**Kick-off: self-driving pet camera robot**

Our customer is a consumer brand that sells through its own app and has its products made under contract. Its buyers leave cats and small dogs alone all day. They want to look in, talk, and play from a phone. We are to design a small robot that drives itself round the home, carries a camera, and returns to its dock. It sells at a middle price, so cost matters, but it must feel solid. Plan for 100,000 a year.

What it must do:
- Fit within 105 mm in every direction and weigh under 330 g.
- Run 4 hours on a charge, from a 3.7 V battery at an average of 2 W.
- Drive at 0.4 m/s or more, turn on the spot, and cross rug edges and sills of 5 mm.
- Get back on its feet unaided when a pet knocks it over, whichever way it falls.
- Survive a fall down one stair (180 mm), and one off a table (700 mm).
- Send a picture of at least 2 MP and 120 degrees, also in the dark, with sound both ways.
- Show simple moods that can be read across a room, and give a cat something to chase on the floor. Any light that it throws must be eye-safe, class 1.
- Record on a microSD card that the owner can change without undoing a screw.
- Let the owner clear hair from the running gear with one screwdriver.

It must use the brand's present dock. This gives 5 V, 2 A through two sprung pins, 6.6 mm apart across the robot. They meet it 4.8 mm behind its centre and 7.3 mm over the floor. The dock guides it in by infrared beams.

It lives indoors on dry floors, among hair and crumbs.

The maker's trade is small moulded electronics. Its moulds take two side slides at most, and assembly is by hand, with screwdrivers and small presses.

The designer's answer:

**1. What decides the design**

Falling over in any direction and getting up unaided is the hardest demand, so it sets the outline. Four hours at 2 W need 8 Wh, which makes the cell the largest thing inside. The load cases are a turn on the spot for the motors, and a table for the axles and whatever holds the cell.

**2. A ball that stands on two short tracks**

- A flat box on wheels could use the full 105 mm, but it stays on its back.
- A sealed ball driven from inside rights itself, but its camera looks through a rolling, scratched shell, and the dock's pins have nothing fixed to touch.
- I choose a ball of 47.5 mm radius with a bay in its belly. Seen from the front, the tracks' outer shoulders lie close to the ball's outline, so it rolls back over them.

The result is 95 x 95 x 89.2 mm. A track drives its front and rear wheels from one motor; with four plain wheels, one motor a side would leave two of them undriven at a sill.

**3. Weight low enough to roll it upright**

A 34 g keel weight and two 12 g pieces of ballast sit between the tracks. I estimate the centre of mass 8 mm under the ball's centre, which gives 0.284 kg x 9.81 x 8 mm = 22 mN m on its side. Without these pieces the offset is about 4 mm. They cost a fifth of the mass, and are sintered steel because they must fill odd corners.

**4. Cell and motors share one deck**

An 18650 cell of 2450 mAh holds 9.1 Wh. Standing on the deck at 26.6 mm, its 69 mm would come out through the top, so it lies crosswise. The gear motors lie before and behind it, 0.7 mm clear.

A motor with its encoder is 32 mm long. On the axle line it would not fit in the 30.8 mm wide carrier between the tracks, so the motors lie above. There each passes the centre line, so they are staggered, and the second side is the first turned half round. Both sides share all their pieces.

**5. Drive train**

- The motor shaft is 19.6 mm above the axle. Two equal gears could bridge that, but the lower one would reach to 1.8 mm over the floor, through the belly plate at 6 mm. A 17-tooth pinion, a 32-tooth transfer gear and another 17-tooth pinion, all of module 0.4, fit instead, at a ratio of 1:1.
- Turning on the spot, each track pushes 0.8 x 1.39 N x 16/26.6 = 0.67 N. At 10.9 mm effective radius that is 7.3 mN m, and about 9 with friction in bores and band. The motor gives 12 mN m at 0.4 A, or 10.8 after two meshes.
- A sprocket turn moves 68 mm of track, so 485 rpm gives 0.55 m/s.
- The sprocket overhangs its axle's seat by 11.4 mm. An estimated 160 N from a stair gives 160 x 11.4 / 2.65 mm³ = 690 MPa in a 3 mm axle. So the axles are hardened 420 stainless steel. From a table it is 160 x √(700/180) = 316 N, or 1,360 MPa, about where this steel yields. So they are 3.5 mm thick, for 316 x 11.4 / 4.21 mm³ = 860 MPa, which leaves 1 mm of acetal under the pinion's teeth.
- The track is soft natural rubber, 2 mm thick, with two rows of teeth that run either side of a guide rib on the wheels. It is cured as an oval, which makes it pull toward one position, by an estimated 1.9 mN m. A round ring would avoid this. I accept the ripple and keep the band thin.

**6. Running gear that comes out for cleaning**

Carrier, wheels, tracks and transfer gears form one set, held by two M2 screws in brass inserts. The upper mesh lifts apart, so the motors stay wired in the body. Round tooth tips help it back into mesh, and a key rib stops it going in the wrong way round. A sleeve on each sprocket nearly fills the hole in the gear pocket's wall against hair.

**7. The face**

- The camera is a bought 3 MP module of 137 degrees, tilted up 22.4 degrees to see people and pets from the floor.
- Two eyes of 45 lamps each show moods. Each has an infrared emitter for the dark.
- A class 1 laser gives the cat its dot. Dipped 3.5 degrees at 45.9 mm height, it meets the floor 0.75 m ahead. Its socket is reamed, because 0.03 mm of play over 4.35 mm keeps the aim within 0.4 degrees.
- A tinted polycarbonate visor hides all this, with clear acrylic windows for camera and laser.

**8. Boards, leads and heat**

The drive board lies over the cell and the main board above it, with the card socket under the removable cap. The contact board sits in the keel, its two gold-plated brass contacts where the dock's pins arrive. Contacts alone can't find the dock, so two infrared receivers on the drive board look for its beams through the rear band. No cable crosses a moving joint. Leads to the face and cap have loops, so they are plugged before these close. There is no vent; an aluminium spreader passes the processor's heat to the cap.

**9. Making it at 100,000 a year**

- Shells, frame, clamp and carrier: injection-moulded PC-ABS, with 0.6 degrees of draft on deep walls. The rear band is black PC that passes the dock's infrared beams. No mould needs more than two slides.
- Wheels, hub caps and motor pinions: moulded acetal, which runs dry on steel. Transfer gears: PA6.
- Axles and pins: headed and knurled. Contacts and spreader: stamped.
- Tracks, gasket and boots: pressed rubber or silicone. Pads: die cut.
- Bought: motors, cell, camera, laser, range sensor, beam receivers, speaker, microphone, antenna, connectors, screws.

**10. Order of assembly**

1. Fit inserts, contact board and keel weight to the frame, and screw it into the lower shell.
2. Lay in motors, cell and speaker, and screw the clamp over them.
3. Add the button, drive board, main board and heat spreader.
4. Build the face aside, plug it, and slide it in from the front.
5. Lower the rear band, drive the two screws that it shares with the face, and snap on the cap.
6. Build the wheel set aside and fasten it from below.

For service, the cap gives the card and the wheel set gives the tracks. The cell lies under both boards and the clamp, so changing it is a workshop job.

**11. Check against the brief**

| Target | Verdict |
|---|---|
| 105 mm | Met: 95 x 95 x 89.2 mm |
| 330 g | Met: 284 g |
| 4 h at 2 W, 3.7 V | Met with a fresh cell: 9.1 Wh / 2 W = 4.5 h; a cell aged to 80% gives only 3.6 h. To hold 4 h then, it needs 8 Wh / 0.8 / 3.7 V = 2.7 Ah; the buyer is to be asked |
| 0.4 m/s | Met: 0.55 m/s |
| Turn on the spot | Met on a hard floor by calculation: 9 of 10.8 mN m, with up to 17.5 for a moment against the band's ripple; on a rug to be tested |
| 5 mm sills | Missed on a narrow sill: the belly plate is 6 mm up and the shell's front edge about 9 mm, but its edges beside the tracks are under 4 mm and land on a sill between the wheels. They must be cut back to over 5 mm; grip is to be tested |
| Gets up unaided | To be tested |
| Stair and table falls | Both to be tested; from a table the 3.5 mm axles take 860 MPa by calculation, and yield at about 1,360. The notch of their knurls and the carrier's plastic seats are still to be calculated |
| 2 MP, 120 degrees, dark | Met by the module's rating and the emitters; corners of the picture and reach in the dark to be tested |
| Sound both ways | Met: speaker and microphone |
| Moods, chase, class 1 | Met for detail and chase: 45 lamps an eye, whose 2.9 mm pitch the eye resolves (1 minute of arc) up to 10 m, and a laser rated class 1; brightness through the tinted visor is to be tested, and the rating of the infrared sources is to be confirmed |
| Card without screws | Met: the cap prises off; its force, some 70 N by estimate, is to be tested |
| Hair, one screwdriver | Met: two screws; running among crumbs is to be tested |
| Present dock | Met for the contacts, which lie at its pins' places; homing by the two beam receivers is to be tested |
| Two slides, hand assembly | Met: the carrier's bores take one slide a side, and no mould needs more |
| Middle price | Not costed; parts, moulds and labour must be priced before release |
| Solid feel | To be judged on samples; walls are 1.8 mm, and crush ribs and foam hold motors and cell |

Weak spots, of which I accept only the last:
- Leaning diagonally, at some 57 degrees, the outline has a hollow of under 0.1 mm where the robot may rest. One track touches the floor there and should drive it out. If it can't, the tracks' shoulders must be reshaped to fill the hollow.
- Nothing looks down for stairs. It drives itself, so it could drop down a flight onto a child, or lie on a step underfoot. It must get range sensors that look down ahead of and behind the tracks and stop them at an edge, and a tilt sensor that still lets a track drive it out of a lean; the range sensors' places in the shell and their reach at 0.55 m/s have to be worked out.
- Watching while charging warms the inside by an estimated 18 K. The cell's 45 °C limit is then reached in a room of about 27 °C, and there the charger, which reads the cell's thermistor, pauses. If the buyer wants charging in warmer rooms, the ball must shed more heat.
- It isn't sealed against water.

Open points, not yet in the model that follows, which hold up its release:
- Stair sensing
- Higher shell edges beside the tracks

design.py (build123d, millimetres) builds the pieces and their assembly, and ends with product, the parts list, where each made piece names the folder of its shop programs. Its other words: bodies: what moves as one, the first standing still; joins: how the copies of a body hold; joints: a tree, each at 0 in the pose drawn; stops: copies that meet at the end of a range; couples: gears, screws, belts and cables; followers: pushed along until they touch; rolls: how it runs on the floor; cables: drawn only; order: each copy with the way it comes from, and how far; show: about six seconds of the product at work; along: threaded on before the wire is fixed; in_place: wound, tied or threaded where it sits; yearly: how many are made in a year; spec: the ratings, loads, sizes and flows of such a product; drives: what moves each axis. Part 1 of 3:

FILE: design.py
"""A ball-shaped camera robot on two tracks. It looks toward -y; its own left side is +x."""
import math
from functools import cache

from build123d import *


# ---- The ball. Its pieces are built about its centre; azimuth counts from the nose, elevation from the equator.
BALL_R = 47.5
HEIGHT = 89.2
BALL_Z = HEIGHT - BALL_R
WALL = 1.8
ROOM_R = BALL_R - WALL
RIB = 1.3  # inner walls and ribs
DRAFT = 0.6
LEAN = math.tan(math.radians(DRAFT))
LOWER_SEAM = ((0, -14.8), (15, -13.0), (30, -8.5), (45, -3.7), (60, 0.1), (75, 2.4), (90, 3.6), (120, 5.4), (150, 7.2), (180, 8.1))  # azimuth, elevation
UPPER_SEAM = ((0, 41.6), (15, 42.1), (30, 43.0), (45, 43.1), (60, 41.9), (75, 40.5), (90, 39.6), (120, 38.7), (150, 38.3), (180, 38.2))  # past 90
UPPER_SEAM_APEX = 24  # the upper seam's face is a flat cone about this height
SIDE_SEAM_LEAN = -1  # between visor and rear band
CAMERA_UP, CAMERA_WINDOW_D, CAMERA_CLEAR_D = 22.4, 17, 14
LASER_Z, LASER_WINDOW_D, LASER_CLEAR_D = 4.2, 4, 2.2
WINDOW_T, WINDOW_GAP = 1, 0.1
LENS_ROOM, LENS_RELIEF_D = 0.35, 15  # before the lens barrel and round it
EYE_TURN, EYE_UP, DOT_PITCH, DOTS, DOT_D = 38.6, 21.5, 2.9, 7, 1.9
LIT_ROWS = (".o...o.", "ooo.ooo", "ooooooo", ".ooooo.", "..ooo..", "...o...", ".......")  # the lamps that are on
TAB_X, TAB_Z, TAB_W, TAB_L = 22.8, -6.1, 1.4, 1.6  # the visor's two locating tabs
GRILLE_Z, GRILLE_D, GRILLE_SINK, GRILLE_HOLE, GRILLE_PITCH = -7.8, 20, 0.15, 1.5, 2.5
BUTTON_Z, BUTTON_D, BUTTON_GAP = 6.7, 6, 0.2
BUTTON_SEAT_Y, BUTTON_FLANGE_W, BUTTON_FLANGE_H, BUTTON_FLANGE_T = 43.4, 9.4, 6.2, 0.95
STEM_W, STEM_H, STEM_L, STEM_PLAY = 2.6, 1.2, 2.45, 0.1  # the button's stem, on the switch's axis
PRY_W, PRY_Y, PRY_Z = 8, 36, 28.3  # the notch under the cap's rim at the back
SOUND_HOLE_Y, SOUND_HOLE_D = 6, 2
BAY_X, BAY_Y, BAY_BOW, BAY_CORNER, BAY_RIM_R = 28.2, 34.2, 5, 1.5, 0.3  # half width, half length in the middle, bow of the ends

# ---- Running gear. The second side is the first turned half round about z.
TRACK_X, TRACK_W, TRACK_R = 21.2, 9.8, 12
TRACK_LIP, TRACK_FLANK, TRACK_BLEND = 0.25, 33, 3  # the outer shoulder lies on the ball's outline, so that the ball rolls back over it
AXLE_Y, AXLE_Z, AXLE_D, AXLE_L = 16, TRACK_R, 3.5, 50.4  # hardened, it bears 390 N a wheel; a fall from a table gives 316
COLLAR_D, COLLAR_X, COLLAR_T, AXLE_END_D, AXLE_END_L, AXLE_CONE = 5.5, 15, 1.2, 2.4, 2.1, 0.5
TRACK_TEETH, WHEEL_TEETH = 31, 16
WHEEL_R, WHEEL_W, RIM_T, GUIDE_W, RIM_CHAMFER = 10, 9.6, 2.4, 2, 0.8
TRACK_STRETCH = 1.6  # each run is so much shorter than the axles are apart, and pulls with 0.8 N
LUG_H, LUG_ROOT, LUG_TIP, LUG_PLAY = 1, 1.9, 1.3, 0.15
WEB_T, HUB_D, HUB_END_X, BORE_D, END_PLAY = 1.4, 5.6, 23, 3.7, 0.2
HUB_CAP_D, HUB_CAP_L, PRESS, PIN_CHAMFER = 5.4, 2.9, 0.02, 0.2  # a seat is PRESS under its pin, whose knurl stands 0.1 over
MODULE, PINION_TEETH, TRANSFER_TEETH, BACKLASH, TIP_ROUND = 0.4, 17, 32, 0.08, 0.1
MESH = MODULE * (PINION_TEETH + TRANSFER_TEETH) / 2
PINION_D = MODULE * (PINION_TEETH + 2)
TRANSFER_Z, MOTOR_Z = AXLE_Z + MESH, AXLE_Z + 2 * MESH
GEAR_X, GEAR_W, TRANSFER_TOOTH_INSET, TRANSFER_HUB_L, TRANSFER_HUB_D, TRANSFER_BORE_D = 10, 3.6, 0.2, 3.9, 4.6, 2.2
TRANSFER_PIN_D, TRANSFER_PIN_L, TRANSFER_PIN_X = 2, 7, 8.2  # it bottoms in a blind hole

# ---- Wheel carrier with the belly plate
CARRIER_X, BELLY_Z, BELLY_R, BELLY_T, CARRIER_GAP = 15.4, 6, 180, 1.2, 0.3
GEAR_WALL_X, GEAR_WALL_T, GEAR_WALL_Y = 8.2, 1.6, 12.6
SEAT_W, SEAT_T = 6, 1.4  # the walls are so much thicker where axles and pins are seated
KEY_X, KEY_Y, KEY_H, KEY_PLAY = -11.9, -29, 6, 0.25  # turned the wrong way round, the wheel set stands KEY_H proud and its screws don't reach
BALLAST_X, BALLAST_Y, BALLAST_Z, BALLAST_H, BALLAST_WEB = (-13.5, 7.6), 19.5, 10.3, 12, 2  # with these weights the centre of mass lies 8 under the ball's centre
BALLAST_SCREW, BALLAST_SOCKET_D = (-9.2, 25.3), 4.7
SERVICE_Y, SERVICE_WELL_D, SERVICE_SEAT_Z, SERVICE_BOSS_D = 22.5, 4.5, 10.9, 6.2
DOCK_WINDOW, DOCK_WINDOW_Y = (14.4, 17.5, 4), 2.5  # width, length, corner
RESET_X, RESET_D = -9.9, 1.6  # as far out as its switch fits in the keel

# ---- Bought units
MOTOR_W, MOTOR_H, MOTOR_GEARS, MOTOR_CAN, MOTOR_BACK = 12, 10, 9, 15, 32  # N20 with encoder
MOTOR_X, MOTOR_BOSS_D, MOTOR_BOSS_H, SHAFT_D, SHAFT_FLAT, SHAFT_L = 8.4, 4, 0.8, 3, 2.5, 10
HALL_W, HALL_H, HALL_T, HALL_GAP = 11.6, 10.6, 1, 2  # the encoder's board, behind the can
CELL_D, CELL_L = 18.6, 69  # 18650 with its protection; the bay takes 68 to 70, and 19.2 across
SPEAKER_D, SPEAKER_H, SPEAKER_RIM, SPEAKER_Y = 20, 4, 1, 41
LENS_TOP, LENS_D, LENS_GLASS_D, CAMERA_SEAT, CAMERA_BACK, CAMERA_W = 44.9, 13.8, 5.2, 39.6, 30.5, 15
CAMERA_EAR_X, CAMERA_EAR_T = 9.6, 1.5
LASER_D, LASER_L, LASER_Y, LASER_DIP = 4, 8, -42.7, 3.5  # dipped so, its dot lies on the floor 0.75 m ahead
LASER_SOCKET_L, LASER_CORE_D, LASER_DRILL_D, LASER_BORE_D, LASER_DRILLED = 4.5, 3.2, 3.9, 4.03, 0.35  # its socket is reamed on its axis, and holds the aim within 0.4 degrees
RANGER_Z, RANGER_Y, RANGER_BOARD, RANGER_CHIP = -2.4, -43.2, (10, 5, 1), (4.9, 2.5, 1.5)
RANGER_PORT_X, RANGER_PORT_D, RANGER_BOOT_T, RANGER_SQUEEZE = 1.5, 1.6, 1, 0.15
LAMP_W, LAMP_H = 2, 1  # package 2020, lit over its top
MIC_D, MIC_H = 4, 1.5
ANTENNA, ANTENNA_Y = (26, 9, 0.2), 21
SCREW_HOLE, PILOT_D, BOSS_D = 2.3, 1.6, 4.4  # for 2 mm thread-forming screws
INSERT_KNURL_D, INSERT_MELT, INSERT_L = 3.4, 0.4, 4  # M2 heat-set insert; its hole is INSERT_MELT under the knurl, and that plastic fills it
INSERT_D = INSERT_KNURL_D - INSERT_MELT

# ---- Frame, keel and clamp, built on the floor under the ball's centre
DECK_TOP = MOTOR_Z - MOTOR_H / 2
DECK_T, DECK_R, WELL_GAP = 1.5, 42.2, 0.2
DECK_Z = DECK_TOP - DECK_T
CELL_Z = DECK_TOP + CELL_D / 2
SHELL_SCREWS = [(x, y) for x in (-34, 34) for y in (-13.5, 13.5)]
SPIGOT_H = 0.5
KEEL_X, KEEL_Y, KEEL_CORNER, KEEL_Z, KEEL_FLOOR = 13.3, 12.2, 7, 7.7, 1.2
KEEL_SCREWS = [(9.1, -5.5), (-9.1, 5.5)]
CONTACT_BOARD_Z, BOARD_T = 11.5, 1
CONTACT_X, CONTACT_Y, CONTACT_Z = 3.3, 4.8, 7.3
CONTACT_W, CONTACT_L, CONTACT_T, CONTACT_BEND_R, CONTACT_PIN_W, CONTACT_PIN_L, CONTACT_HOLE = 5, 8.6, 0.3, 0.3, 1.2, 1.5, 1.4
WEIGHT_Z, WEIGHT_H, WEIGHT_FOOT_H, WEIGHT_FOOT_D, WEIGHT_THREAD, WEIGHT_DRILLED = CONTACT_BOARD_Z + BOARD_T, 13.7, 1.8, 4.8, 5.5, 7
DOCK_LEAD, LEAD_PITCH = (-3.5, -7.4), 1.8  # where the contacts' four wires leave their board
CLAMP_Z, CLAMP_T, CLAMP_X, CLAMP_Y, CLAMP_BACK = DECK_TOP + MOTOR_H, 1.4, 27.5, 31.5, 35.5
GEAR_SCREW_X, GEAR_SCREW_Y = 21.5, 24  # a screw beside each gear case holds the clamp down on that motor, and its pinion in mesh
CLAMP_SCREWS = [(-GEAR_SCREW_X, -GEAR_SCREW_Y), (-23, 32), (20, -27.5), (GEAR_SCREW_X, GEAR_SCREW_Y)]
FOAM_T, FOAM_ROOM, PAD_CORNER = 2, 1.35, 1  # the foam is squeezed by a third
CELL_PAD, FOAM_PAD = (16, 6, FOAM_T), (8, 4, FOAM_T)
MOTOR_PADS = [(-10, AXLE_Y), (10, -AXLE_Y)]
CELL_PLAY, CELL_END_PAD_Z = 0.3, 32.5
CELL_STOP_X, CELL_STOP_Y, CELL_STOP_TOP, CELL_STOP_T, CELL_STOP_RIB = CELL_L / 2 + FOAM_ROOM, 5.6, 38, 2.2, 1.8  # they bear the 215 N of a fall from a table
MOTOR_PLAY, CRUSH_W, HALL_RELIEF = 0.4, 0.6, 0.6  # crush ribs take up the play over and behind a motor
GASKET_BORE, GASKET_SQUEEZE = 17, (0, 0.6, 0.8)
ARCH_X, ARCH_Y, ARCH_CORNER = 34, 9.9, 6
ARCH_TOP = DECK_TOP + CELL_D + FOAM_ROOM
FINGER_W, FINGER_Y = 14, 44.6
SPEAKER_Z = BALL_Z + GRILLE_Z

# ---- Face frame, rear band and cap, about the ball's centre
FACE_R, FACE_T, FACE_SETBACK = ROOM_R - 0.1, 1.4, 0.2
EYE_FACET, EYE_CHEEK, EYE_SEAT = 43.5, 42.7, 41.5  # the mask's front, and the face frame's flats outside and inside
EYE_MASK, EYE_MASK_CORNER, EYE_LIP_D, EYE_FOOT, DOT_FLARE, EYE_PILOT_D = 21, 1.8, 26, 3.2, 0.35, 1
EYE_BOARD, EYE_BOARD_T, EYE_BOARD_CORNER = (24.4, 21.8), 0.8, 4
EYE_EDGE = DOT_PITCH * (DOTS - 1) / 2
EYE_LAMPS = [(column * DOT_PITCH - EYE_EDGE, EYE_EDGE - row * DOT_PITCH, row, column) for row in range(DOTS) for column in range(DOTS) if row % (DOTS - 1) or column % (DOTS - 1)]
EYE_SCREWS = [(-EYE_EDGE, -EYE_EDGE), (EYE_EDGE, EYE_EDGE)]
EYE_SCREW_D, EYE_SCREW_L, EYE_BOARD_HOLE = 1.2, 3, 1.4
NIGHT_LAMP, EYE_PEG, EYE_PEG_D = (EYE_EDGE, -EYE_EDGE), (-EYE_EDGE, EYE_EDGE), 1.25
CAMERA_FACET, CAMERA_PILOT_D, LENS_SEAL = 43.2, 1.35, (20.2, 14, 2)
TONGUE_W, TONGUE_Y = 24, -27.5
FLANGE_X, FLANGE_Z, FLANGE_T, FLANGE_L = 24, 25.8, 1.4, 29
BAND_SCREWS, LUG_LEVEL_Y = [(-31, 3.2), (31, 3.2)], 2.5  # there the drafted lugs are FLANGE_T thick
BAND_TABS, BAND_TAB_W, BAND_TAB_DROP = (112, 150), 5, 2
BAND_POST_D, GUSSET_L = 5.2, 7.5
SEAM_RIBS, SEAM_RIB_R, SEAM_RIB_T, SEAM_RIB_RISE, SEAM_RIB_FOOT = (22, 54, 74, 102), 39, 1.8, 3, -25  # azimuths; they pass a knock on face or band into the lower shell
PRY_PAD_Y = 34.5
CAP_RIBS = ((-31.5, -27.5, 28.6), (30.3, 34.3, 27.4))  # they locate the cap fore and aft: from y, to y, down to z
HOOK_Y, HOOK_W, HOOK_T, HOOK_BARB, HOOK_RAMP, HOOK_NOSE, HOOK_NECK_TOP = 12, 5, 1.25, 0.8, 0.75, 3.8, 29.2
HOOK_PLAY, HOOK_NECK_R, HOOK_BARB_R = 0.1, 0.8, 0.25  # between neck and flange; the rounds at the neck's top and at the barb
GUIDE_Y, GUIDE_X, GUIDE_LEAD, GUIDE_CATCH = 18.5, 19.6, 3.2, 2.5  # ribs that reach GUIDE_LEAD below the hooks, and find the flanges from GUIDE_CATCH aside
HOOKS = ((-HOOK_Y, FLANGE_Z - (HOOK_Y + LUG_LEVEL_Y) * LEAN), (HOOK_Y, FLANGE_Z + FLANGE_T))  # where each pair stands, and the height at which it catches
BOOT_D, BOOT_SOCKET_D, BOOT_H, BOOT_TOP = 6.4, 6.2, 3, 44.4

# ---- Boards, in the robot's own x and y
SWITCH_BODY, SWITCH_KNOB, KNOB_Z, SWITCH_TRAVEL, SWITCH_GAP = (3.5, 2.9, 1.35), (1.7, 0.65, 0.8), 0.7, 0.25, 0.15
SWITCH_Y = BUTTON_SEAT_Y - BUTTON_FLANGE_T - STEM_L - SWITCH_GAP - SWITCH_KNOB[1] - SWITCH_BODY[1] / 2
BUTTON_TRAVEL, BUTTON_OVERTRAVEL = SWITCH_GAP + SWITCH_TRAVEL, 0.25  # its stroke ends on the closed switch, with so much room left behind the flange
BUTTON_STOP_Y = BUTTON_SEAT_Y - BUTTON_FLANGE_T - BUTTON_TRAVEL - BUTTON_OVERTRAVEL  # there the clamp and the board's edge back the flange
DRIVE_BOARD_Z, DRIVE_X, DRIVE_FRONT, DRIVE_BACK, DRIVE_R = BALL_Z + BUTTON_Z + KNOB_Z, 21, -23.5, BUTTON_STOP_Y, 43.5  # the switch hangs under it
DRIVE_SCREWS = [(0, -14.6), (-11, 28.5), (11, 28.5)]
MAIN_BOARD_Z, MAIN_X, MAIN_FRONT, MAIN_BACK, BOARD_CORNER = 57.5, 27.5, -17, 30, 3
MAIN_SCREWS = [(x, y) for x in (-24.5, 24.5) for y in (-13.5, 13.5)]
BOARD_HOLE = 2.2
PROCESSOR_AT, PROCESSOR, HEAT_PAD = (0, 2), (9, 9, 1), (9, 9, 3)
SPREADER_T, SPREADER_X, SPREADER_Y, SPREADER_RISE, SPREADER_BEND_R, SPREADER_CORNER = 0.76, 19.2, 16.8, 3.4, 0.8, 1.5
SPREADER_FRONT, SPREADER_TOE_X = -8.5, 21.4  # it is cut back between its feet, to leave the ribbons' latches open
CARD_AT, CARD_SOCKET, CARD_TAB_Y = (-7, 24.6), (13.6, 14.5, 1.9), 33.2
RECEIVER_X, RECEIVER_Y, RECEIVER = 11.5, 35.5, (6.8, 3, 3.2)  # for the dock's beams
# Sockets by kind: width, depth behind and before the footprint's origin, height, height of the lead
SOCKETS = {"Cell socket": (8.3, 2.8, 3.3, 2, 1), "Dock socket": (12, 3.2, 4.4, 5.5, 2.7), "Motor socket": (8, 1.7, 2.55, 2.9, 1.5),
           "Sensor socket": (6, 1.7, 2.55, 2.9, 1.5), "Lead socket": (4, 1.7, 2.55, 2.9, 1.5),
           "Camera socket": (15.1, 1.2, 4.4, 2, 1), "Link socket": (8.1, 1.2, 4.4, 2, 1), "Eye socket": (6.1, 1.2, 4.4, 2, 1)}
# Each socket's kind, x, y and turn; unturned, its mouth faces -y
DRIVE_SOCKETS = {"cell": ("Cell socket", 16.8, -4.5, 90), "dock": ("Dock socket", -15.7, -4, -90),
                 "left motor": ("Motor socket", -17.6, 20.5, -90), "right motor": ("Motor socket", 14.8, -20.1, 0),
                 "laser": ("Lead socket", -4.4, -20.1, 0), "ranger": ("Sensor socket", 5, -20.1, 0), "link": ("Link socket", 16.2, 21.5, 90)}
MAIN_SOCKETS = {"camera": ("Camera socket", 0, -12.2, 0), "left eye": ("Eye socket", 14, -12.2, 0), "right eye": ("Eye socket", -14, -12.2, 0),
                "link": ("Link socket", 22.7, 22.6, 90), "speaker": ("Lead socket", -24.1, 22, -90), "microphone": ("Lead socket", 13, 26.6, 180)}
EYE_SOCKET_Y = -4
AERIAL_PLUG_AT = (5.5, 25.5)

UP = (Align.CENTER, Align.CENTER, Align.MIN)
DOWN = (Align.CENTER, Align.CENTER, Align.MAX)
SIDES = (1, -1)


# ---- Shared outlines and features

def toward(azimuth, elevation):
    a, e = math.radians(azimuth), math.radians(elevation)
    return Vector(math.sin(a) * math.cos(e), -math.cos(a) * math.cos(e), math.sin(e))


def facing(azimuth, elevation):
    """A plane through the ball's centre that looks outward, its x level."""
    return Plane((0, 0, 0), x_dir=toward(azimuth + 90, 0), z_dir=toward(azimuth, elevation))


def radial(azimuth):
    """A level plane through the ball's centre whose x points outward."""
    return Plane((0, 0, 0), x_dir=toward(azimuth, 0), z_dir=(0, 0, 1))


CAMERA_PLANE = facing(0, CAMERA_UP)
EYE_PLANES = [facing(side * EYE_TURN, EYE_UP) for side in SIDES]
FRONT = Plane.XZ  # its height counts forward
LASER_PLANE = Plane((0, LASER_Y, LASER_Z), x_dir=(1, 0, 0), z_dir=toward(0, -LASER_DIP))
SIDE_SEAM = facing(0, SIDE_SEAM_LEAN)


@cache
def beyond(seam, side):
    """All that lies above (1) or below (-1) a seam, whose face is a cone about a point on the ball's axis."""
    apex = Vector(0, 0, UPPER_SEAM_APEX if seam == UPPER_SEAM else 0)
    stations = [*seam, *((-a, e) for a, e in seam[-2:0:-1])]
    steps = [a % 360 for a, _ in stations] + [360]
    rings = []
    for spread, level in ((2.6, 60), (2.6, None), (0.5, None), (0.5, 12)):
        points = [apex + (toward(a, e) * BALL_R - apex) * spread for a, e in stations]
        if level:
            points = [Vector(p.X, p.Y, apex.Z + side * level) for p in points]
        rings.append(Wire([Edge.make_spline(points, periodic=True, parameters=steps)]))
    return Solid.make_loft(rings, ruled=True)


def drafted(outline, foot, tip, plane=Plane.XY, mode=Mode.ADD):
    """A wall, boss or pocket on an outline: full size at its foot, drawn in toward its tip."""
    faces = [plane.offset(foot).location * (face if (face.normal_at().Z > 0) == (tip > foot) else -face) for face in outline.faces()]
    return extrude(faces, amount=abs(tip - foot), taper=DRAFT, mode=mode)


def oblong(x0, x1, y0, y1, corner=0):
    with BuildSketch() as outline:
        with Locations(((x0 + x1) / 2, (y0 + y1) / 2)):
            Rectangle(abs(x1 - x0), abs(y1 - y0))
        if corner:
            fillet(outline.vertices(), corner)
    return outline.sketch


def rounds(places, d):
    with BuildSketch() as outline:
        with Locations(*places):
            Circle(d / 2)
    return outline.sketch


def polygon(points):
    """A face that looks up, whichever way round its corners are given."""
    face = Face(Wire.make_polygon(points))
    return face if face.normal_at().Z > 0 else Face(Wire.make_polygon(points[::-1]))


def straight(outline, start, end, plane=Plane.XY, mode=Mode.ADD):
    """An outline drawn from one height to another without draft: short walls, pin holes and seats."""
    return extrude([plane.offset(start).location * face for face in outline.faces()], amount=abs(end - start), dir=plane.z_dir * (end - start), mode=mode)


def forward(outline, height, plane, mode=Mode.ADD):
    """An outline on a slanted plane, drawn through the wall along y, the way its mould opens."""
    return extrude([plane.offset(height).location * face for face in outline.faces()], amount=3, dir=(0, 1, 0), both=True, mode=mode)


def lead_in(places, d, height, into, plane=Plane.XY, size=0.3):
    """A chamfer at the mouth of round holes that run from a height upward (1) or downward (-1)."""
    for x, y in places:
        mouth = plane.location * Location((x, y, height), (0 if into > 0 else 180, 0, 0))
        add(Solid.make_cone(d / 2 + size, d / 2 - 0.1, size + 0.1).moved(mouth), mode=Mode.SUBTRACT)


def root_fillets(places, d, height, way, r=0.4):
    """Rounds the roots of bosses that rise (1) or hang (-1) from a face."""
    with BuildSketch(Plane.XZ) as section:
        add(oblong(d / 2 - 0.3, d / 2 + r - 0.05, 0, way * r))
        with Locations((d / 2 + r - 0.05, way * r)):
            Circle(r, mode=Mode.SUBTRACT)
    ring = revolve(section.sketch, Axis.Z, mode=Mode.PRIVATE)
    add([Pos(x, y, height) * ring for x, y in places])


def pilot_holes(places, top, depth):
    """Tapered holes for thread-forming screws, PILOT_D across halfway down."""
    mouth = PILOT_D + depth * LEAN
    drafted(rounds(places, mouth), top, top - depth, mode=Mode.SUBTRACT)
    lead_in(places, mouth, top, -1)


def bay(grow=0.0, half_width=None):
    """The drive bay seen from below: straight sides and bowed ends."""
    x, y = BAY_X + grow, BAY_Y + grow
    with BuildSketch() as outline:
        with BuildLine():
            for s in SIDES:
                ThreePointArc((s * x, s * (y - BAY_BOW)), (0, s * y), (-s * x, s * (y - BAY_BOW)))
                Line((s * x, s * (y - BAY_BOW)), (s * x, -s * (y - BAY_BOW)))
        make_face()
        if half_width:
            Rectangle(2 * half_width, 3 * y, mode=Mode.INTERSECT)
        fillet(outline.vertices(), max(BAY_CORNER + grow, 0.5))
    return outline.sketch


def keel(inset=0.0):
    """The keel seen from above; two corners are cut away for the transfer gears."""
    x, y, c = KEEL_X - inset, KEEL_Y - inset, KEEL_CORNER - inset * (2 - math.sqrt(2))
    with BuildSketch() as outline:
        Polygon((x, -y), (x, y - c), (x - c, y), (-x, y), (-x, c - y), (c - x, -y), align=None)
        fillet(outline.vertices(), max(2.5 - inset, 1))
    return outline.sketch


def gear(teeth, first):
    """Involute teeth of 20 degrees; the first stands at that angle from +x. Their tips are round, so that they slip into mesh when the wheel set goes in."""
    pitch = MODULE * teeth / 2
    base, root, tip = pitch * math.cos(math.radians(20)), pitch - 1.25 * MODULE, pitch + MODULE - TIP_ROUND
    involute = lambda r: math.sqrt((r / base) ** 2 - 1) - math.acos(base / r)
    half = lambda r: (math.pi * MODULE - BACKLASH) / 4 / pitch + involute(pitch) - involute(max(r, base))
    at = lambda r, a: (r * math.cos(a), r * math.sin(a))
    start, step = max(base, root), 2 * math.pi / teeth
    with BuildSketch() as outline:
        with BuildLine():
            for k in range(teeth):
                a = math.radians(first) + k * step
                for s in SIDES:
                    ThreePointArc(*(at(r, a + s * half(r)) for r in (start, (start + tip) / 2, tip)))
                    if root < base:
                        Line(at(root, a + s * half(root)), at(base, a + s * half(root)))
                ThreePointArc(at(tip, a - half(tip)), at(tip + TIP_ROUND, a), at(tip, a + half(tip)))
                Line(at(root, a + half(root)), at(root, a + step - half(root)))
        make_face()
    return outline.sketch


def grille_holes():
    with BuildSketch() as outline:
        with Locations((0, GRILLE_Z)):
            Circle(GRILLE_HOLE / 2)
            for ring in (1, 2, 3):
                with PolarLocations(ring * GRILLE_PITCH, 6 * ring):
                    Circle(GRILLE_HOLE / 2)
    return outline.sketch


def u_slot(across, height, width):
    """An open-topped notch with a round bottom, for a shaft that is laid in from above."""
    with BuildSketch() as outline:
        with Locations((across, height)):
            Circle(width / 2)
        Polygon((across - width / 2, height), (across + width / 2, height), (across + width / 2 + 0.3, height + 6), (across - width / 2 - 0.3, height + 6), align=None)
    return outline.sketch


# ---- Shells

@cache
def shell_room():
    """The lower shell's hollow: a ball that opens out above the equator, so that the core draws."""
    with BuildPart() as room:
        with BuildSketch(Plane.XZ):
            with BuildLine():
                CenterArc((0, 0), ROOM_R, -90, 90 - DRAFT)
                rim = toward(90, -DRAFT) * ROOM_R
                Polyline((rim.X, rim.Z), (rim.X + 20 * LEAN, rim.Z + 20), (0, rim.Z + 20), (0, -ROOM_R))
            make_face()
        revolve(axis=Axis.Z)
    return room.part


@cache
def bay_opening():
    with BuildPart() as opening:
        drafted(bay(0.25), -BALL_R - 2, DECK_Z - BALL_Z)
    return opening.part


def seam_height(azimuth, r):
    """Where the lower seam crosses a ball of radius r."""
    (a0, e0), (a1, e1) = next(pair for pair in zip(LOWER_SEAM, LOWER_SEAM[1:]) if pair[1][0] >= azimuth)
    return r * math.sin(math.radians(e0 + (e1 - e0) * (azimuth - a0) / (a1 - a0)))


@cache
def seam_ribs():
    """Ribs that stand up past the seam, close behind the face frame's and the rear band's lower edges."""
    with BuildPart() as ribs:
        for azimuth in SEAM_RIBS:
            r = FACE_R - FACE_T if azimuth < 90 else ROOM_R
            seam = seam_height(azimuth, r)
            reach = math.sqrt(r ** 2 - max(abs(seam), seam + SEAM_RIB_RISE) ** 2) - 0.15 + (seam - SEAM_RIB_FOOT) * LEAN
            for s in SIDES:
                drafted(oblong(SEAM_RIB_R, reach, -SEAM_RIB_T / 2, SEAM_RIB_T / 2), SEAM_RIB_FOOT, seam + SEAM_RIB_RISE, radial(s * azimuth))
        Sphere(BALL_R - WALL / 2, mode=Mode.INTERSECT)
    return ribs.part


@cache
def cell_stops():
    """A wall at each end of the cell, with a lead-in; a rib behind it carries its thrust straight into the shell."""
    foot, top = -30, CELL_STOP_TOP - BALL_Z
    x, y, rib = CELL_STOP_X - (CELL_END_PAD_Z - BALL_Z - foot) * LEAN, CELL_STOP_Y, CELL_STOP_RIB / 2
    back = x + CELL_STOP_T
    corners = [(x, -y), (back, -y), (back, -rib), (BALL_R, -rib), (BALL_R, rib), (back, rib), (back, y), (x, y)]
    with BuildPart() as stops:
        for s in SIDES:
            drafted(polygon([(s * u, v) for u, v in corners]), foot, top)
            straight(polygon([(s * CELL_STOP_X, top - 2), (s * (CELL_STOP_X + 0.7), top), (s * CELL_STOP_X, top)]), -y, y, FRONT, Mode.SUBTRACT)
    return stops.part


def make_lower_shell():
    seat, speaker_r = DECK_Z + SPIGOT_H - BALL_Z, SPEAKER_D / 2
    with BuildPart() as shell:
        Sphere(BALL_R + 2)
        add(shell_room(), mode=Mode.SUBTRACT)
        # Bosses for the frame
        drafted(rounds(SHELL_SCREWS, BOSS_D + 0.3), seat - 15, seat)
        pilot_holes(SHELL_SCREWS, seat, 11)
        # Ledges and a sill for the speaker's rim, which its gasket presses against them
        for s in SIDES:
            inner, lip, outer = s * (speaker_r - 1.7), s * (speaker_r + 0.05), s * (speaker_r + 1.75)
            back = SPEAKER_Y - SPEAKER_RIM + 0.15
            drafted(polygon([(inner, back - 1.6), (outer, back - 1.6), (outer, BALL_R), (lip, BALL_R), (lip, back), (inner, back)]), -24, GRILLE_Z + 6)
        drafted(oblong(-RIB / 2, RIB / 2, SPEAKER_Y - 2, SPEAKER_Y + 3), -25, GRILLE_Z - speaker_r)
        # Ribs before the rear band's outer tabs, which take a knock from behind
        for s in SIDES:
            near = BAND_TAB_W / 2 - 0.15
            drafted(oblong(ROOM_R - 1.4, ROOM_R + 1, -s * near, -s * (near + RIB + 0.2)), -12, 6, radial(s * BAND_TABS[0]))
        # The cell's end stops and the ribs under the seam
        add(cell_stops())
        for azimuth in SEAM_RIBS:
            for s in SIDES:
                drafted(oblong(SEAM_RIB_R, BALL_R, -SEAM_RIB_T / 2, SEAM_RIB_T / 2), SEAM_RIB_FOOT, seam_height(azimuth, ROOM_R) - 0.5, radial(s * azimuth))
        Sphere(BALL_R, mode=Mode.INTERSECT)
        add(beyond(LOWER_SEAM, -1), mode=Mode.INTERSECT)
        add(seam_ribs())
        add(bay_opening(), mode=Mode.SUBTRACT)
        fillet(shell.edges().filter_by(lambda e: all((e @ t).length > BALL_R - 0.01 and (e @ t).Z < -BALL_R / 2 for t in (0, 0.5, 1))), BAY_RIM_R)
        # The sunk grille and the lower half of the button's hole
        add(grille_dish(), mode=Mode.SUBTRACT)
        straight(grille_holes(), -SPEAKER_Y - 2, -BALL_R, FRONT, Mode.SUBTRACT)
        straight(rounds([(0, BUTTON_Z)], BUTTON_D + 2 * BUTTON_GAP), -BUTTON_SEAT_Y, -BALL_R - 1, FRONT, Mode.SUBTRACT)
    return shell.part


@cache
def grille_dish():
    with BuildPart() as dish:
        straight(rounds([(0, GRILLE_Z)], GRILLE_D), -SPEAKER_Y, -BALL_R - 1, FRONT)
        Sphere(BALL_R - GRILLE_SINK, mode=Mode.SUBTRACT)
    return dish.part


def trim_to_band(side, back=0.0):
    """Keeps what lies between the two seams, before (1) or behind (-1) the seam at the sides."""
    split(bisect_by=SIDE_SEAM.offset(side * back), keep=Keep.TOP if side > 0 else Keep.BOTTOM)
    add(beyond(LOWER_SEAM, -1), mode=Mode.SUBTRACT)
    add(beyond(UPPER_SEAM, 1), mode=Mode.SUBTRACT)


def window(d, plane, at=(0, 0), depth=WINDOW_T):
    """A disc of the ball's skin."""
    with BuildPart() as disc:
        forward(rounds([at], d), math.sqrt(BALL_R ** 2 - d ** 2 / 4), plane)
        Sphere(BALL_R - depth, mode=Mode.SUBTRACT)
    return disc.part


def visor_tabs(grow=0.0):
    with BuildSketch() as outline:
        with Locations(*[(s * TAB_X, TAB_Z - 2 * grow) for s in SIDES]):
            Rectangle(TAB_W + 2 * grow, TAB_W + 6 * grow)
    return outline.sketch


@cache
def lens_relief():
    """A recess behind the camera window's ledge, which keeps the visor clear of the lens barrel."""
    with BuildPart() as relief:
        with BuildSketch(CAMERA_PLANE.offset(LENS_TOP + LENS_ROOM)):
            Circle(LENS_RELIEF_D / 2)
        extrude(amount=WALL, dir=(0, 1, 0))
    return relief.part


def make_visor():
    tab_y = math.sqrt(ROOM_R ** 2 - TAB_X ** 2 - TAB_Z ** 2)
    with BuildPart() as visor:
        Sphere(BALL_R)
        Sphere(ROOM_R, mode=Mode.SUBTRACT)
        straight(visor_tabs(), tab_y + 0.8, tab_y - TAB_L, FRONT)
        trim_to_band(1)
        # Ledges and openings for the two windows; the wall is thicker under the larger one
        add(window(CAMERA_WINDOW_D + 3.6, CAMERA_PLANE, depth=2 * WINDOW_T + 0.05) & Sphere(BALL_R - WINDOW_T / 2, mode=Mode.PRIVATE))
        add(window(CAMERA_WINDOW_D, CAMERA_PLANE), mode=Mode.SUBTRACT)
        forward(rounds([(0, 0)], CAMERA_CLEAR_D), ROOM_R, CAMERA_PLANE, Mode.SUBTRACT)
        add(lens_relief(), mode=Mode.SUBTRACT)
        add(window(LASER_WINDOW_D, FRONT, (0, LASER_Z)), mode=Mode.SUBTRACT)
        straight(rounds([(0, LASER_Z)], LASER_CLEAR_D), ROOM_R - 2, BALL_R, FRONT, Mode.SUBTRACT)
    return visor.part


def make_camera_window():
    with BuildPart() as pane:
        add(window(CAMERA_WINDOW_D - 2 * WINDOW_GAP, CAMERA_PLANE))
        Sphere(BALL_R, mode=Mode.INTERSECT)
    return pane.part


def make_laser_window():
    with BuildPart() as pane:
        add(window(LASER_WINDOW_D - 2 * WINDOW_GAP, FRONT, (0, LASER_Z)))
        Sphere(BALL_R, mode=Mode.INTERSECT)
    return pane.part


def make_rear_band():
    foot, top = FLANGE_Z + FLANGE_T, FLANGE_Z + 2 * FLANGE_T
    with BuildPart() as band:
        Sphere(BALL_R + 2)
        Sphere(ROOM_R, mode=Mode.SUBTRACT)
        # Flanges for the screws and the cap's hooks, filled up to the rim where it overhangs them
        for s in SIDES:
            straight(oblong(s * FLANGE_X, s * ROOM_R, -1, FLANGE_L), foot, top + 6)
        add(band_opening(), mode=Mode.SUBTRACT)
        straight(rounds(BAND_SCREWS, SCREW_HOLE), foot, top, mode=Mode.SUBTRACT)
        # A pad behind the notch by which the cap is prised off
        straight(oblong(-PRY_W / 2 - RIB, PRY_W / 2 + RIB, PRY_PAD_Y, BALL_R), PRY_Z - FLANGE_T, top + 6)
        Sphere(BALL_R, mode=Mode.INTERSECT)
        trim_to_band(-1)
        add(pry_notch(), mode=Mode.SUBTRACT)
        straight(rounds([(0, BUTTON_Z)], BUTTON_D + 2 * BUTTON_GAP), 1 - BUTTON_SEAT_Y, -BALL_R - 1, FRONT, Mode.SUBTRACT)
        add(band_tabs())
    return band.part


@cache
def pry_notch():
    with BuildPart() as notch:
        straight(oblong(-PRY_W / 2, PRY_W / 2, PRY_Y, BALL_R), PRY_Z, PRY_Z + 6)
    return notch.part


@cache
def band_opening():
    """The room over the rear band's flanges, inside its rim."""
    with BuildPart() as opening:
        drafted(rounds([(0, 0)], 2 * ROOM_R * math.cos(math.radians(41.2))), FLANGE_Z + 12, FLANGE_Z + 2 * FLANGE_T)
    return opening.part


@cache
def band_tabs():
    """Tabs that reach down inside the lower shell's rim."""
    with BuildPart() as tabs:
        for azimuth in BAND_TABS:
            seam = seam_height(azimuth, ROOM_R)
            for s in SIDES:
                drafted(oblong(ROOM_R - 1.4, ROOM_R, -BAND_TAB_W / 2, BAND_TAB_W / 2), 12.5, seam - BAND_TAB_DROP, radial(s * azimuth))
    return tabs.part


def hook_relief(side, y, catch):
    """The notch in a hook's outer side, which leaves a neck with round corners over the barb."""
    neck, far = FLANGE_X - HOOK_PLAY, FLANGE_X + 1
    head, foot = (side * neck, HOOK_NECK_TOP), (side * neck, catch + HOOK_PLAY * HOOK_RAMP)
    with BuildSketch() as notch:
        add(polygon([head, foot, (side * far, catch - HOOK_RAMP), (side * far, HOOK_NECK_TOP)]))
        for corner, radius in ((head, HOOK_NECK_R), (foot, HOOK_BARB_R)):
            fillet(notch.vertices().sort_by_distance(corner)[0], radius)
    with BuildPart() as relief:
        straight(notch.sketch, -y - HOOK_W, -y + HOOK_W, FRONT)
    return relief.part


def make_top_cap():
    with BuildPart() as cap:
        Sphere(BALL_R + 2)
        Sphere(ROOM_R, mode=Mode.SUBTRACT)
        add(beyond(UPPER_SEAM, 1), mode=Mode.INTERSECT)
        # Four hooks, each pressed aside by 4 to 7 N; their barbs hold at 53 degrees, so that the cap stays on with some 70 N and can be prised off to reach the card
        for s in SIDES:
            for y, catch in HOOKS:
                inner, outer, tip = FLANGE_X - HOOK_PLAY - HOOK_T - 0.12, FLANGE_X + HOOK_BARB + 0.15, catch - HOOK_NOSE
                drafted(oblong(s * inner, s * outer, y - HOOK_W / 2, y + HOOK_W / 2), 40, tip)
                add(hook_relief(s, y, catch), mode=Mode.SUBTRACT)
                straight(polygon([(s * outer, catch - 0.7), (s * (FLANGE_X - 0.7), tip - 0.1), (s * outer, tip - 0.1)]), -y - HOOK_W, -y + HOOK_W, FRONT, Mode.SUBTRACT)
                # A tapered guide beside each, which centres and turns the cap before the hooks land
                beside, edge, end = math.copysign(GUIDE_Y, y), FLANGE_X - 0.05, tip - GUIDE_LEAD
                drafted(oblong(s * GUIDE_X, s * edge, beside - RIB / 2 - 0.05, beside + RIB / 2 + 0.05), 40, end)
                straight(polygon([(s * edge, tip), (s * (edge - GUIDE_CATCH - 0.2), end - 0.1), (s * edge, end - 0.1)]), -beside - RIB, -beside + RIB, FRONT, Mode.SUBTRACT)
        # The locating ribs with their lead-in, and the microphone's socket and sound hole
        for y0, y1, tip in CAP_RIBS:
            drafted(oblong(-RIB / 2 - 0.05, RIB / 2 + 0.05, y0, y1), 37, tip)
            edge, inward = (y0, 1) if y0 < 0 else (y1, -1)
            straight(polygon([(edge, tip + 1.3), (edge + 1.6 * inward, tip - 0.1), (edge, tip - 0.1)]), -RIB, RIB, Plane.YZ, Mode.SUBTRACT)
        sound = [(0, SOUND_HOLE_Y)]
        drafted(rounds(sound, BOOT_D + 2.2), ROOM_R + 0.3, BOOT_TOP - BOOT_H + 0.2)
        Sphere(BALL_R, mode=Mode.INTERSECT)
        straight(rounds(sound, BOOT_SOCKET_D), BOOT_TOP - BOOT_H, BOOT_TOP, mode=Mode.SUBTRACT)
        lead_in(sound, BOOT_SOCKET_D, BOOT_TOP - BOOT_H + 0.2, 1)
        straight(rounds(sound, SOUND_HOLE_D), BOOT_TOP, BALL_R, mode=Mode.SUBTRACT)
    return cap.part


def make_power_button():
    """It is guided by its hole and, 6 mm further in, by its stem; the switch's spring returns it."""
    back, tip = BUTTON_SEAT_Y - BUTTON_FLANGE_T, BUTTON_SEAT_Y - BUTTON_FLANGE_T - STEM_L
    low, high = BUTTON_Z - STEM_H / 2, BUTTON_Z + STEM_H / 2
    with BuildPart() as button:
        drafted(rounds([(0, BUTTON_Z)], BUTTON_D), -BUTTON_SEAT_Y, -BALL_R - 1, FRONT)
        Sphere(BALL_R, mode=Mode.INTERSECT)
        w, h = BUTTON_FLANGE_W / 2, BUTTON_FLANGE_H / 2
        straight(oblong(-w, w, BUTTON_Z - h, BUTTON_Z + h, 1), -BUTTON_SEAT_Y, -back, FRONT)
        # It is cored from behind, above and below the rib that carries its stem
        straight(rounds([(0, BUTTON_Z)], BUTTON_D - 2.2) - oblong(-w, w, low, high), -back, 0.3 - ROOM_R, FRONT, Mode.SUBTRACT)
        straight(polygon([(back, low), (tip, low), (tip, high - 0.35), (tip + 0.35, high), (back, high)]), -STEM_W / 2, STEM_W / 2, Plane.YZ)  # the chamfer lets the switch's knob down past it
    return button.part


def make_speaker_gasket():
    """A wedge-shaped ring that seals the speaker's flat rim to the shell. Two shoulders key it between the ledges, thick side up."""
    r = SPEAKER_D / 2
    with BuildPart() as gasket:
        with BuildSketch(FRONT.offset(-SPEAKER_Y)):
            add(oblong(-r, r, GRILLE_Z, GRILLE_Z + 6.5))
            with Locations((0, GRILLE_Z)):
                Circle(r)
                Circle(GASKET_BORE / 2, mode=Mode.SUBTRACT)
        extrude(amount=SPEAKER_Y - BALL_R)
        with Locations(GASKET_SQUEEZE):
            Sphere(ROOM_R, mode=Mode.INTERSECT)
    return gasket.part


# ---- The face behind the visor

def make_eye_mask():
    """A plate with a round, flared stop over each lamp, along z at its distance from the ball's centre. It stands on three feet, clear of the lamps.

    Its lip and the eye board clamp the face frame between them."""
    half = EYE_MASK / 2
    square = oblong(-half, half, -half, half, EYE_MASK_CORNER)
    with BuildPart() as mask:
        straight(square + rounds([(0, 0)], EYE_LIP_D), EYE_CHEEK, EYE_FACET)
        for x, y in (*EYE_SCREWS, EYE_PEG):
            straight(square & oblong(*(math.copysign(reach, way) for way in (x, y) for reach in (half - EYE_FOOT, half + 1))), EYE_SEAT, EYE_CHEEK)
        with Locations((*EYE_PEG, EYE_SEAT)):
            Cylinder(EYE_PEG_D / 2, EYE_BOARD_T + 0.4, align=DOWN)
        chamfer(mask.edges().group_by(Axis.Z)[0], 0.3)
        Sphere(FACE_R, rotation=(90, 0, 0), mode=Mode.INTERSECT)
        with Locations(*[(*lamp[:2], EYE_CHEEK) for lamp in (NIGHT_LAMP, *EYE_LAMPS)]):
            Cone(DOT_D / 2, DOT_D / 2 + DOT_FLARE, EYE_FACET - EYE_CHEEK, align=UP, mode=Mode.SUBTRACT)
        straight(rounds(EYE_SCREWS, EYE_PILOT_D), EYE_SEAT, EYE_FACET, mode=Mode.SUBTRACT)
    return mask.part


def slanted_opening(plane, inside, outside, size, corner):
    """An opening that is moulded along y, and still guides what goes in square to its wall."""
    w, h = (size / 2 + 0.1 + abs(way.Y / plane.z_dir.Y) * (outside - inside) / 2 for way in (plane.x_dir, plane.y_dir))
    forward(oblong(-w, w, -h, h, corner), (inside + outside) / 2, plane, Mode.SUBTRACT)


CAMERA_SCREWS = [(s * CAMERA_EAR_X, 0) for s in SIDES]


def faceted_ball(r, eye, camera):
    """A ball with flats for the eyes and the camera, at these distances from its centre."""
    with BuildPart() as ball:
        Sphere(r)
        for plane in EYE_PLANES:
            split(bisect_by=plane.offset(eye), keep=Keep.BOTTOM)
        split(bisect_by=CAMERA_PLANE.offset(camera), keep=Keep.BOTTOM)
    return ball.part


def face_outside():
    return faceted_ball(FACE_R, EYE_CHEEK, CAMERA_FACET)


def make_face_frame(drilled=True):
    tongue, mouth = CLAMP_Z - BALL_Z, (0, LASER_Z + 0.1)
    with BuildPart() as face:
        Sphere(FACE_R + 2)
        add(faceted_ball(FACE_R - FACE_T, EYE_SEAT, CAMERA_FACET - FACE_T), mode=Mode.SUBTRACT)
        trim_to_band(1, FACE_SETBACK)
        # Flanges for the cap's hooks, which run on as lugs to the posts
        for s in SIDES:
            more = (FLANGE_L + LUG_LEVEL_Y) * LEAN
            drafted(oblong(s * (FLANGE_X - (FLANGE_L - HOOK_Y) * LEAN), s * 39, FLANGE_Z - more, FLANGE_Z + FLANGE_T + more), FLANGE_L, 0.8, FRONT)
        for x, y in BAND_SCREWS:
            more = (1 + LUG_LEVEL_Y) * LEAN
            drafted(oblong(x - 3, x + 3, FLANGE_Z - more, FLANGE_Z + FLANGE_T + more), 1, -y - 3, FRONT)
        straight(rounds(BAND_SCREWS, SCREW_HOLE), FLANGE_Z - 1, FLANGE_Z + 2, mode=Mode.SUBTRACT)
        # A tongue with a lead-in, which slides under the clamp
        drafted(oblong(-TONGUE_W / 2, TONGUE_W / 2, tongue - 1.5, tongue + 0.1), FACE_R, -TONGUE_Y, FRONT)
        straight(polygon([(TONGUE_Y, tongue - 0.5), (TONGUE_Y, tongue + 0.1), (TONGUE_Y - 1.8, tongue + 0.1)]), -TONGUE_W / 2, TONGUE_W / 2, Plane.YZ, Mode.SUBTRACT)
        # Pads for the camera's ears, the laser's socket and the range sensor's seat
        for x, _ in CAMERA_SCREWS:
            seat = CAMERA_PLANE.offset(CAMERA_SEAT).location
            loft([Pos(0, -ahead) * seat * oblong(x - w, x + w, -w, w + 1.1) for ahead, w in ((0, 2.2), (3, 2.25))])
        drafted(rounds([mouth], LASER_D + 2.8), FACE_R, -LASER_Y - LASER_SOCKET_L, FRONT)
        straight(oblong(-RANGER_BOARD[0] / 2 - 0.5, RANGER_BOARD[0] / 2 + 0.5, RANGER_Z - 3.2, RANGER_Z + 3.5), FACE_R, -RANGER_Y, FRONT)
        add(face_outside(), mode=Mode.INTERSECT)
        drafted(rounds([mouth], LASER_CORE_D), -LASER_Y - LASER_SOCKET_L, -LASER_Y, FRONT, Mode.SUBTRACT)
        straight(rounds([(0, LASER_Z)], LASER_CLEAR_D), -LASER_Y - 1, BALL_R, FRONT, Mode.SUBTRACT)
        straight(ranger_outline(RANGER_BOOT_T + 0.1), -RANGER_Y, BALL_R, FRONT, Mode.SUBTRACT)
        straight(visor_tabs(0.15), 35, BALL_R, FRONT, Mode.SUBTRACT)
        # Openings for the eye masks and the lens; the camera's pilot holes and the laser's bore
        for plane in EYE_PLANES:
            slanted_opening(plane, EYE_SEAT, EYE_CHEEK, EYE_MASK, 1)
        slanted_opening(CAMERA_PLANE, CAMERA_FACET - FACE_T, CAMERA_FACET, LENS_D, LENS_D / 2)
        if drilled:
            straight(rounds(CAMERA_SCREWS, CAMERA_PILOT_D), CAMERA_SEAT, FACE_R, CAMERA_PLANE, Mode.SUBTRACT)
            add(laser_bore(), mode=Mode.SUBTRACT)
    return face.part


def laser_bore():
    """Drilled and reamed from behind; the laser's nose stops where the reamer ends."""
    r, drill, start, step = LASER_BORE_D / 2, LASER_DRILL_D / 2, -LASER_SOCKET_L - 0.5, LASER_DRILLED - 0.5
    with BuildPart() as bore:
        with BuildSketch(Plane.XZ):
            Polygon((0, start), (r, start), (r, step), (drill, step), (drill, LASER_DRILLED), (0, LASER_DRILLED + drill / math.tan(math.radians(59))), align=None)
        revolve(axis=Axis.Z)
    return LASER_PLANE.location * bore.part


def ranger_outline(grow):
    w, h = RANGER_CHIP[0] / 2 + grow, RANGER_CHIP[1] / 2 + grow
    return oblong(-w, w, RANGER_Z - h, RANGER_Z + h, max(grow, 0))


def make_sensor_boot():
    """A black cup over the range sensor, squeezed against the visor. The web between its two ports keeps the emitter's light from the receiver."""
    with BuildPart() as boot:
        straight(ranger_outline(RANGER_BOOT_T), -RANGER_Y, BALL_R, FRONT)
        Sphere(ROOM_R + RANGER_SQUEEZE, mode=Mode.INTERSECT)
        straight(ranger_outline(-0.05), -RANGER_Y, RANGER_CHIP[2] - RANGER_Y, FRONT, Mode.SUBTRACT)
        straight(rounds([(s * RANGER_PORT_X, RANGER_Z) for s in SIDES], RANGER_PORT_D), -RANGER_Y, BALL_R, FRONT, Mode.SUBTRACT)
    return boot.part


def make_lens_seal():
    with BuildPart() as seal:
        Cylinder(LENS_SEAL[0] / 2, LENS_SEAL[2], align=UP)
        Hole(LENS_SEAL[1] / 2)
    return seal.part


# ---- Frame and clamp

def contact_openings():
    with BuildSketch() as outline:
        with Locations(*[(s * CONTACT_X, CONTACT_Y) for s in SIDES]):
            RectangleRounded(CONTACT_W + 0.4, CONTACT_L + 0.4, 0.4)
    return outline.sketch


def gear_slot(s):
    reach = 6.4
    return oblong(s * (GEAR_X - 0.25), s * (GEAR_X + GEAR_W + 0.45), s * (AXLE_Y - reach), s * (AXLE_Y + reach))


SERVICE_SCREWS = [(0, s * SERVICE_Y) for s in SIDES]
SERVICE_BOSS_Z = SERVICE_SEAT_Z + RIB


CAN_END = MOTOR_X - MOTOR_GEARS - MOTOR_CAN


def hall_relief(s, grow=0.0):
    """The room for a motor's encoder board, seen from above."""
    near, half = CAN_END - HALL_GAP + 0.5 + grow, MOTOR_W / 2 + 0.05 + grow
    return oblong(s * near, s * (near - HALL_T - 1.3 - 2 * grow), s * (AXLE_Y - half - 0.3 * (grow > 0)), s * (AXLE_Y + half))

def key(play=0.0):
    """A rib in the front of the wheel well, on one side only, seen from above."""
    return oblong(KEY_X - RIB / 2 - play, KEY_X + RIB / 2 + play, -BAY_Y - 0.2 - play, KEY_Y)


def make_frame():
    can_end, case, side = CAN_END, GEAR_X + GEAR_W + 0.45, MOTOR_W / 2 + 0.05
    with BuildPart() as frame:
        # The wheel well's wall, which follows the shell's inside
        drafted(bay(WELL_GAP + 1.5), DECK_Z, 4)
        drafted(bay(WELL_GAP + 0.2), 3.9, DECK_Z, mode=Mode.SUBTRACT)
        with Locations((0, 0, BALL_Z)):
            Sphere(ROOM_R - WELL_GAP, mode=Mode.INTERSECT)
        drafted(key(0.05), DECK_Z, DECK_Z - KEY_H)
        # The deck, with notches for the speaker and for the shell's ribs and stops, and sockets for its bosses
        straight(rounds([(0, 0)], 2 * DECK_R), DECK_Z, DECK_TOP)
        straight(oblong(-12.1, 12.1, SPEAKER_Y - 2.9, 50, 1), DECK_Z, DECK_TOP, mode=Mode.SUBTRACT)
        for s in SIDES:
            straight(oblong(s * (CELL_STOP_X - 0.5), s * 50, -CELL_STOP_Y - 0.3, CELL_STOP_Y + 0.3, 0.5), DECK_Z, DECK_TOP, mode=Mode.SUBTRACT)
            for azimuth in SEAM_RIBS:
                straight(oblong(SEAM_RIB_R - 0.3, 50, -SEAM_RIB_T / 2 - 0.3, SEAM_RIB_T / 2 + 0.3, 0.5), DECK_Z, DECK_TOP, radial(s * azimuth), Mode.SUBTRACT)
        straight(rounds(SHELL_SCREWS, BOSS_D + 0.2), DECK_Z, DECK_Z + SPIGOT_H, mode=Mode.SUBTRACT)
        straight(rounds(SHELL_SCREWS, SCREW_HOLE), DECK_Z, DECK_TOP, mode=Mode.SUBTRACT)
        # The keel, with its sunk screws and the openings for contacts and reset pin
        drafted(keel(), DECK_Z, KEEL_Z)
        add(keel_room(), mode=Mode.SUBTRACT)
        straight(rounds(KEEL_SCREWS, SERVICE_WELL_D - 0.2), KEEL_Z, CONTACT_BOARD_Z - RIB, mode=Mode.SUBTRACT)
        straight(rounds(KEEL_SCREWS, SCREW_HOLE), KEEL_Z, CONTACT_BOARD_Z, mode=Mode.SUBTRACT)
        straight(contact_openings(), KEEL_Z, CONTACT_BOARD_Z, mode=Mode.SUBTRACT)
        straight(rounds([(RESET_X, 0)], RESET_D + 0.4), KEEL_Z, KEEL_Z + KEEL_FLOOR, mode=Mode.SUBTRACT)
        # Bosses for the service screws' inserts
        drafted(rounds(SERVICE_SCREWS, SERVICE_BOSS_D + 0.25), DECK_Z, SERVICE_BOSS_Z)
        root_fillets(SERVICE_SCREWS, SERVICE_BOSS_D + 0.25, DECK_Z, -1)
        drafted(rounds(SERVICE_SCREWS, INSERT_D - 0.01), SERVICE_BOSS_Z, DECK_Z - 0.3, mode=Mode.SUBTRACT)
        lead_in(SERVICE_SCREWS, INSERT_D, SERVICE_BOSS_Z, 1)
        for s in SIDES:
            # A motor's pocket and gear case
            wall = lambda x0, x1, y0, y1, top: drafted(oblong(s * x0, s * x1, s * y0, s * y1), DECK_TOP, top)
            wall(can_end, case + RIB, AXLE_Y + side, AXLE_Y + side + 1.6, CLAMP_Z - 0.1)
            wall(MOTOR_X + 0.05, GEAR_X - 0.25, AXLE_Y - side, AXLE_Y + side + 1, CLAMP_Z - 0.1)
            wall(case, case + RIB, AXLE_Y - side, AXLE_Y + side + 1, CLAMP_Z - 0.1)
            behind = can_end - MOTOR_PLAY
            wall(behind - 1, behind, AXLE_Y - 4, AXLE_Y + 4, DECK_TOP + 2.2)
            crush = [(behind - 0.1, DECK_TOP), (can_end, DECK_TOP), (can_end, DECK_TOP + 1.2), (behind - 0.1, DECK_TOP + 2.2)]
            straight(polygon([(s * x, z) for x, z in crush]), -s * AXLE_Y - CRUSH_W / 2, -s * AXLE_Y + CRUSH_W / 2, FRONT)
            straight(hall_relief(s), DECK_TOP, DECK_TOP - HALL_RELIEF, mode=Mode.SUBTRACT)
            straight(u_slot(s * AXLE_Y, MOTOR_Z, MOTOR_BOSS_D + 0.1), s * (MOTOR_X - 1), s * GEAR_X, Plane.YZ, Mode.SUBTRACT)
            straight(u_slot(s * AXLE_Y, MOTOR_Z, SHAFT_D + 0.6), s * (case - 1), s * (case + 2), Plane.YZ, Mode.SUBTRACT)
            drafted(gear_slot(s), CLAMP_Z, DECK_Z - 0.01, mode=Mode.SUBTRACT)
            # The cell's chocks, and ribs that stiffen the deck from the keel out to them
            for t, start in ((1, case), (-1, KEEL_X - 0.8)):
                wall(28, 28 + RIB, t * (CELL_D / 2 + CELL_PLAY), t * (CELL_D / 2 + 3), CELL_Z + 0.5)
                wall(start, 28 + RIB, t * (AXLE_Y - side - 1.2), t * (AXLE_Y - side), DECK_TOP + 4)
        # Bosses for the clamp
        drafted(rounds(CLAMP_SCREWS, BOSS_D + 0.1), DECK_TOP, CLAMP_Z)
        root_fillets(CLAMP_SCREWS, BOSS_D + 0.1, DECK_TOP, 1)
        pilot_holes(CLAMP_SCREWS, CLAMP_Z, 9)
    return frame.part


@cache
def keel_room():
    with BuildPart() as room:
        drafted(keel(RIB), DECK_TOP, KEEL_Z + KEEL_FLOOR)
        straight(rounds(KEEL_SCREWS, SERVICE_WELL_D + 2), KEEL_Z, CONTACT_BOARD_Z, mode=Mode.SUBTRACT)
    return room.part


def arch(grow=0.0):
    """The clamp's section over the cell, seen along x."""
    y, top = ARCH_Y + grow, ARCH_TOP + grow
    with BuildSketch() as outline:
        Polygon((-y, CLAMP_Z), (y, CLAMP_Z), (y - 0.3, top), (0.3 - y, top), align=None)
        fillet(outline.vertices().group_by(Axis.Y)[-1], ARCH_CORNER + grow)
    return outline.sketch


def clamp_outline():
    with BuildSketch() as outline:
        add(oblong(-CLAMP_X, CLAMP_X, -CLAMP_Y, CLAMP_BACK))
        for end, corner in ((0, 9), (-1, 4)):
            fillet(outline.vertices().group_by(Axis.Y)[end], corner)
        Rectangle(2 * ARCH_X, 2 * (ARCH_Y + CLAMP_T + 1))
        with Locations((0, FINGER_Y / 2)):
            Rectangle(FINGER_W, FINGER_Y)
    return outline.sketch


FINGER_Z = SPEAKER_Z + SPEAKER_D / 2
CLAMP_POSTS = ((MAIN_SCREWS, CLAMP_Z, MAIN_BOARD_Z, BOSS_D), (BAND_SCREWS, ARCH_TOP - 1, BALL_Z + FLANGE_Z, BAND_POST_D))  # places, foot, top, diameter


def finger(grow=0.0):
    """The section of the finger that holds the speaker down, and of the room under it."""
    y = CLAMP_Y + 0.5 - grow
    return polygon([(y, CLAMP_Z), (FINGER_Y + 1, CLAMP_Z), (FINGER_Y + 1, FINGER_Z + grow), (y + 2, FINGER_Z + grow)])


def pad_recesses(grow=0.0):
    with BuildSketch() as outline:
        with Locations(*MOTOR_PADS):
            RectangleRounded(FOAM_PAD[0] + 0.8 + 2 * grow, FOAM_PAD[1] + 0.8 + 2 * grow, PAD_CORNER + grow)
        add([hall_relief(s, grow + 0.3) for s in SIDES])
    return outline.sketch


def motor_relief(s):
    """The clamp stands clear of a motor, but for two crush ribs over its gearbox."""
    with BuildSketch() as outline:
        add(oblong(s * (CAN_END - HALL_GAP), s * (MOTOR_X + 0.3), s * (AXLE_Y - MOTOR_W / 2 - 0.6), s * (AXLE_Y + MOTOR_W / 2 + 0.3)))
        for y in (AXLE_Y - MOTOR_W / 4, AXLE_Y + MOTOR_W / 4):
            add(oblong(s * (MOTOR_X - MOTOR_GEARS - 0.3), s * GEAR_X, s * (y - CRUSH_W / 2), s * (y + CRUSH_W / 2)), mode=Mode.SUBTRACT)
    return outline.sketch


@cache
def button_seat():
    """A pocket on the finger, open above, that holds the button by its flange until the drive board closes it."""
    foot, top, w = FINGER_Z + RIB, DRIVE_BOARD_Z - 0.2, BUTTON_FLANGE_W / 2 + BUTTON_GAP
    with BuildPart() as seat:
        drafted(oblong(-w - RIB, w + RIB, BUTTON_STOP_Y - RIB, FINGER_Y - 0.15), foot, top)
        mouth = [(BUTTON_STOP_Y, foot), (BUTTON_SEAT_Y, foot), (BUTTON_SEAT_Y + 0.04, top - 0.6), (BUTTON_SEAT_Y + 0.4, top), (BUTTON_STOP_Y - 0.4, top), (BUTTON_STOP_Y - 0.04, top - 0.6)]
        straight(polygon(mouth), -w, w, Plane.YZ, Mode.SUBTRACT)
        drafted(oblong(-BUTTON_D / 2 - 0.3, BUTTON_D / 2 + 0.3, BUTTON_STOP_Y + 0.5, BALL_R), top, foot, mode=Mode.SUBTRACT)
        straight(oblong(-STEM_W / 2 - STEM_PLAY, STEM_W / 2 + STEM_PLAY, SWITCH_Y, BUTTON_SEAT_Y), top, BALL_Z + BUTTON_Z - STEM_H / 2 - STEM_PLAY, mode=Mode.SUBTRACT)
    return seat.part
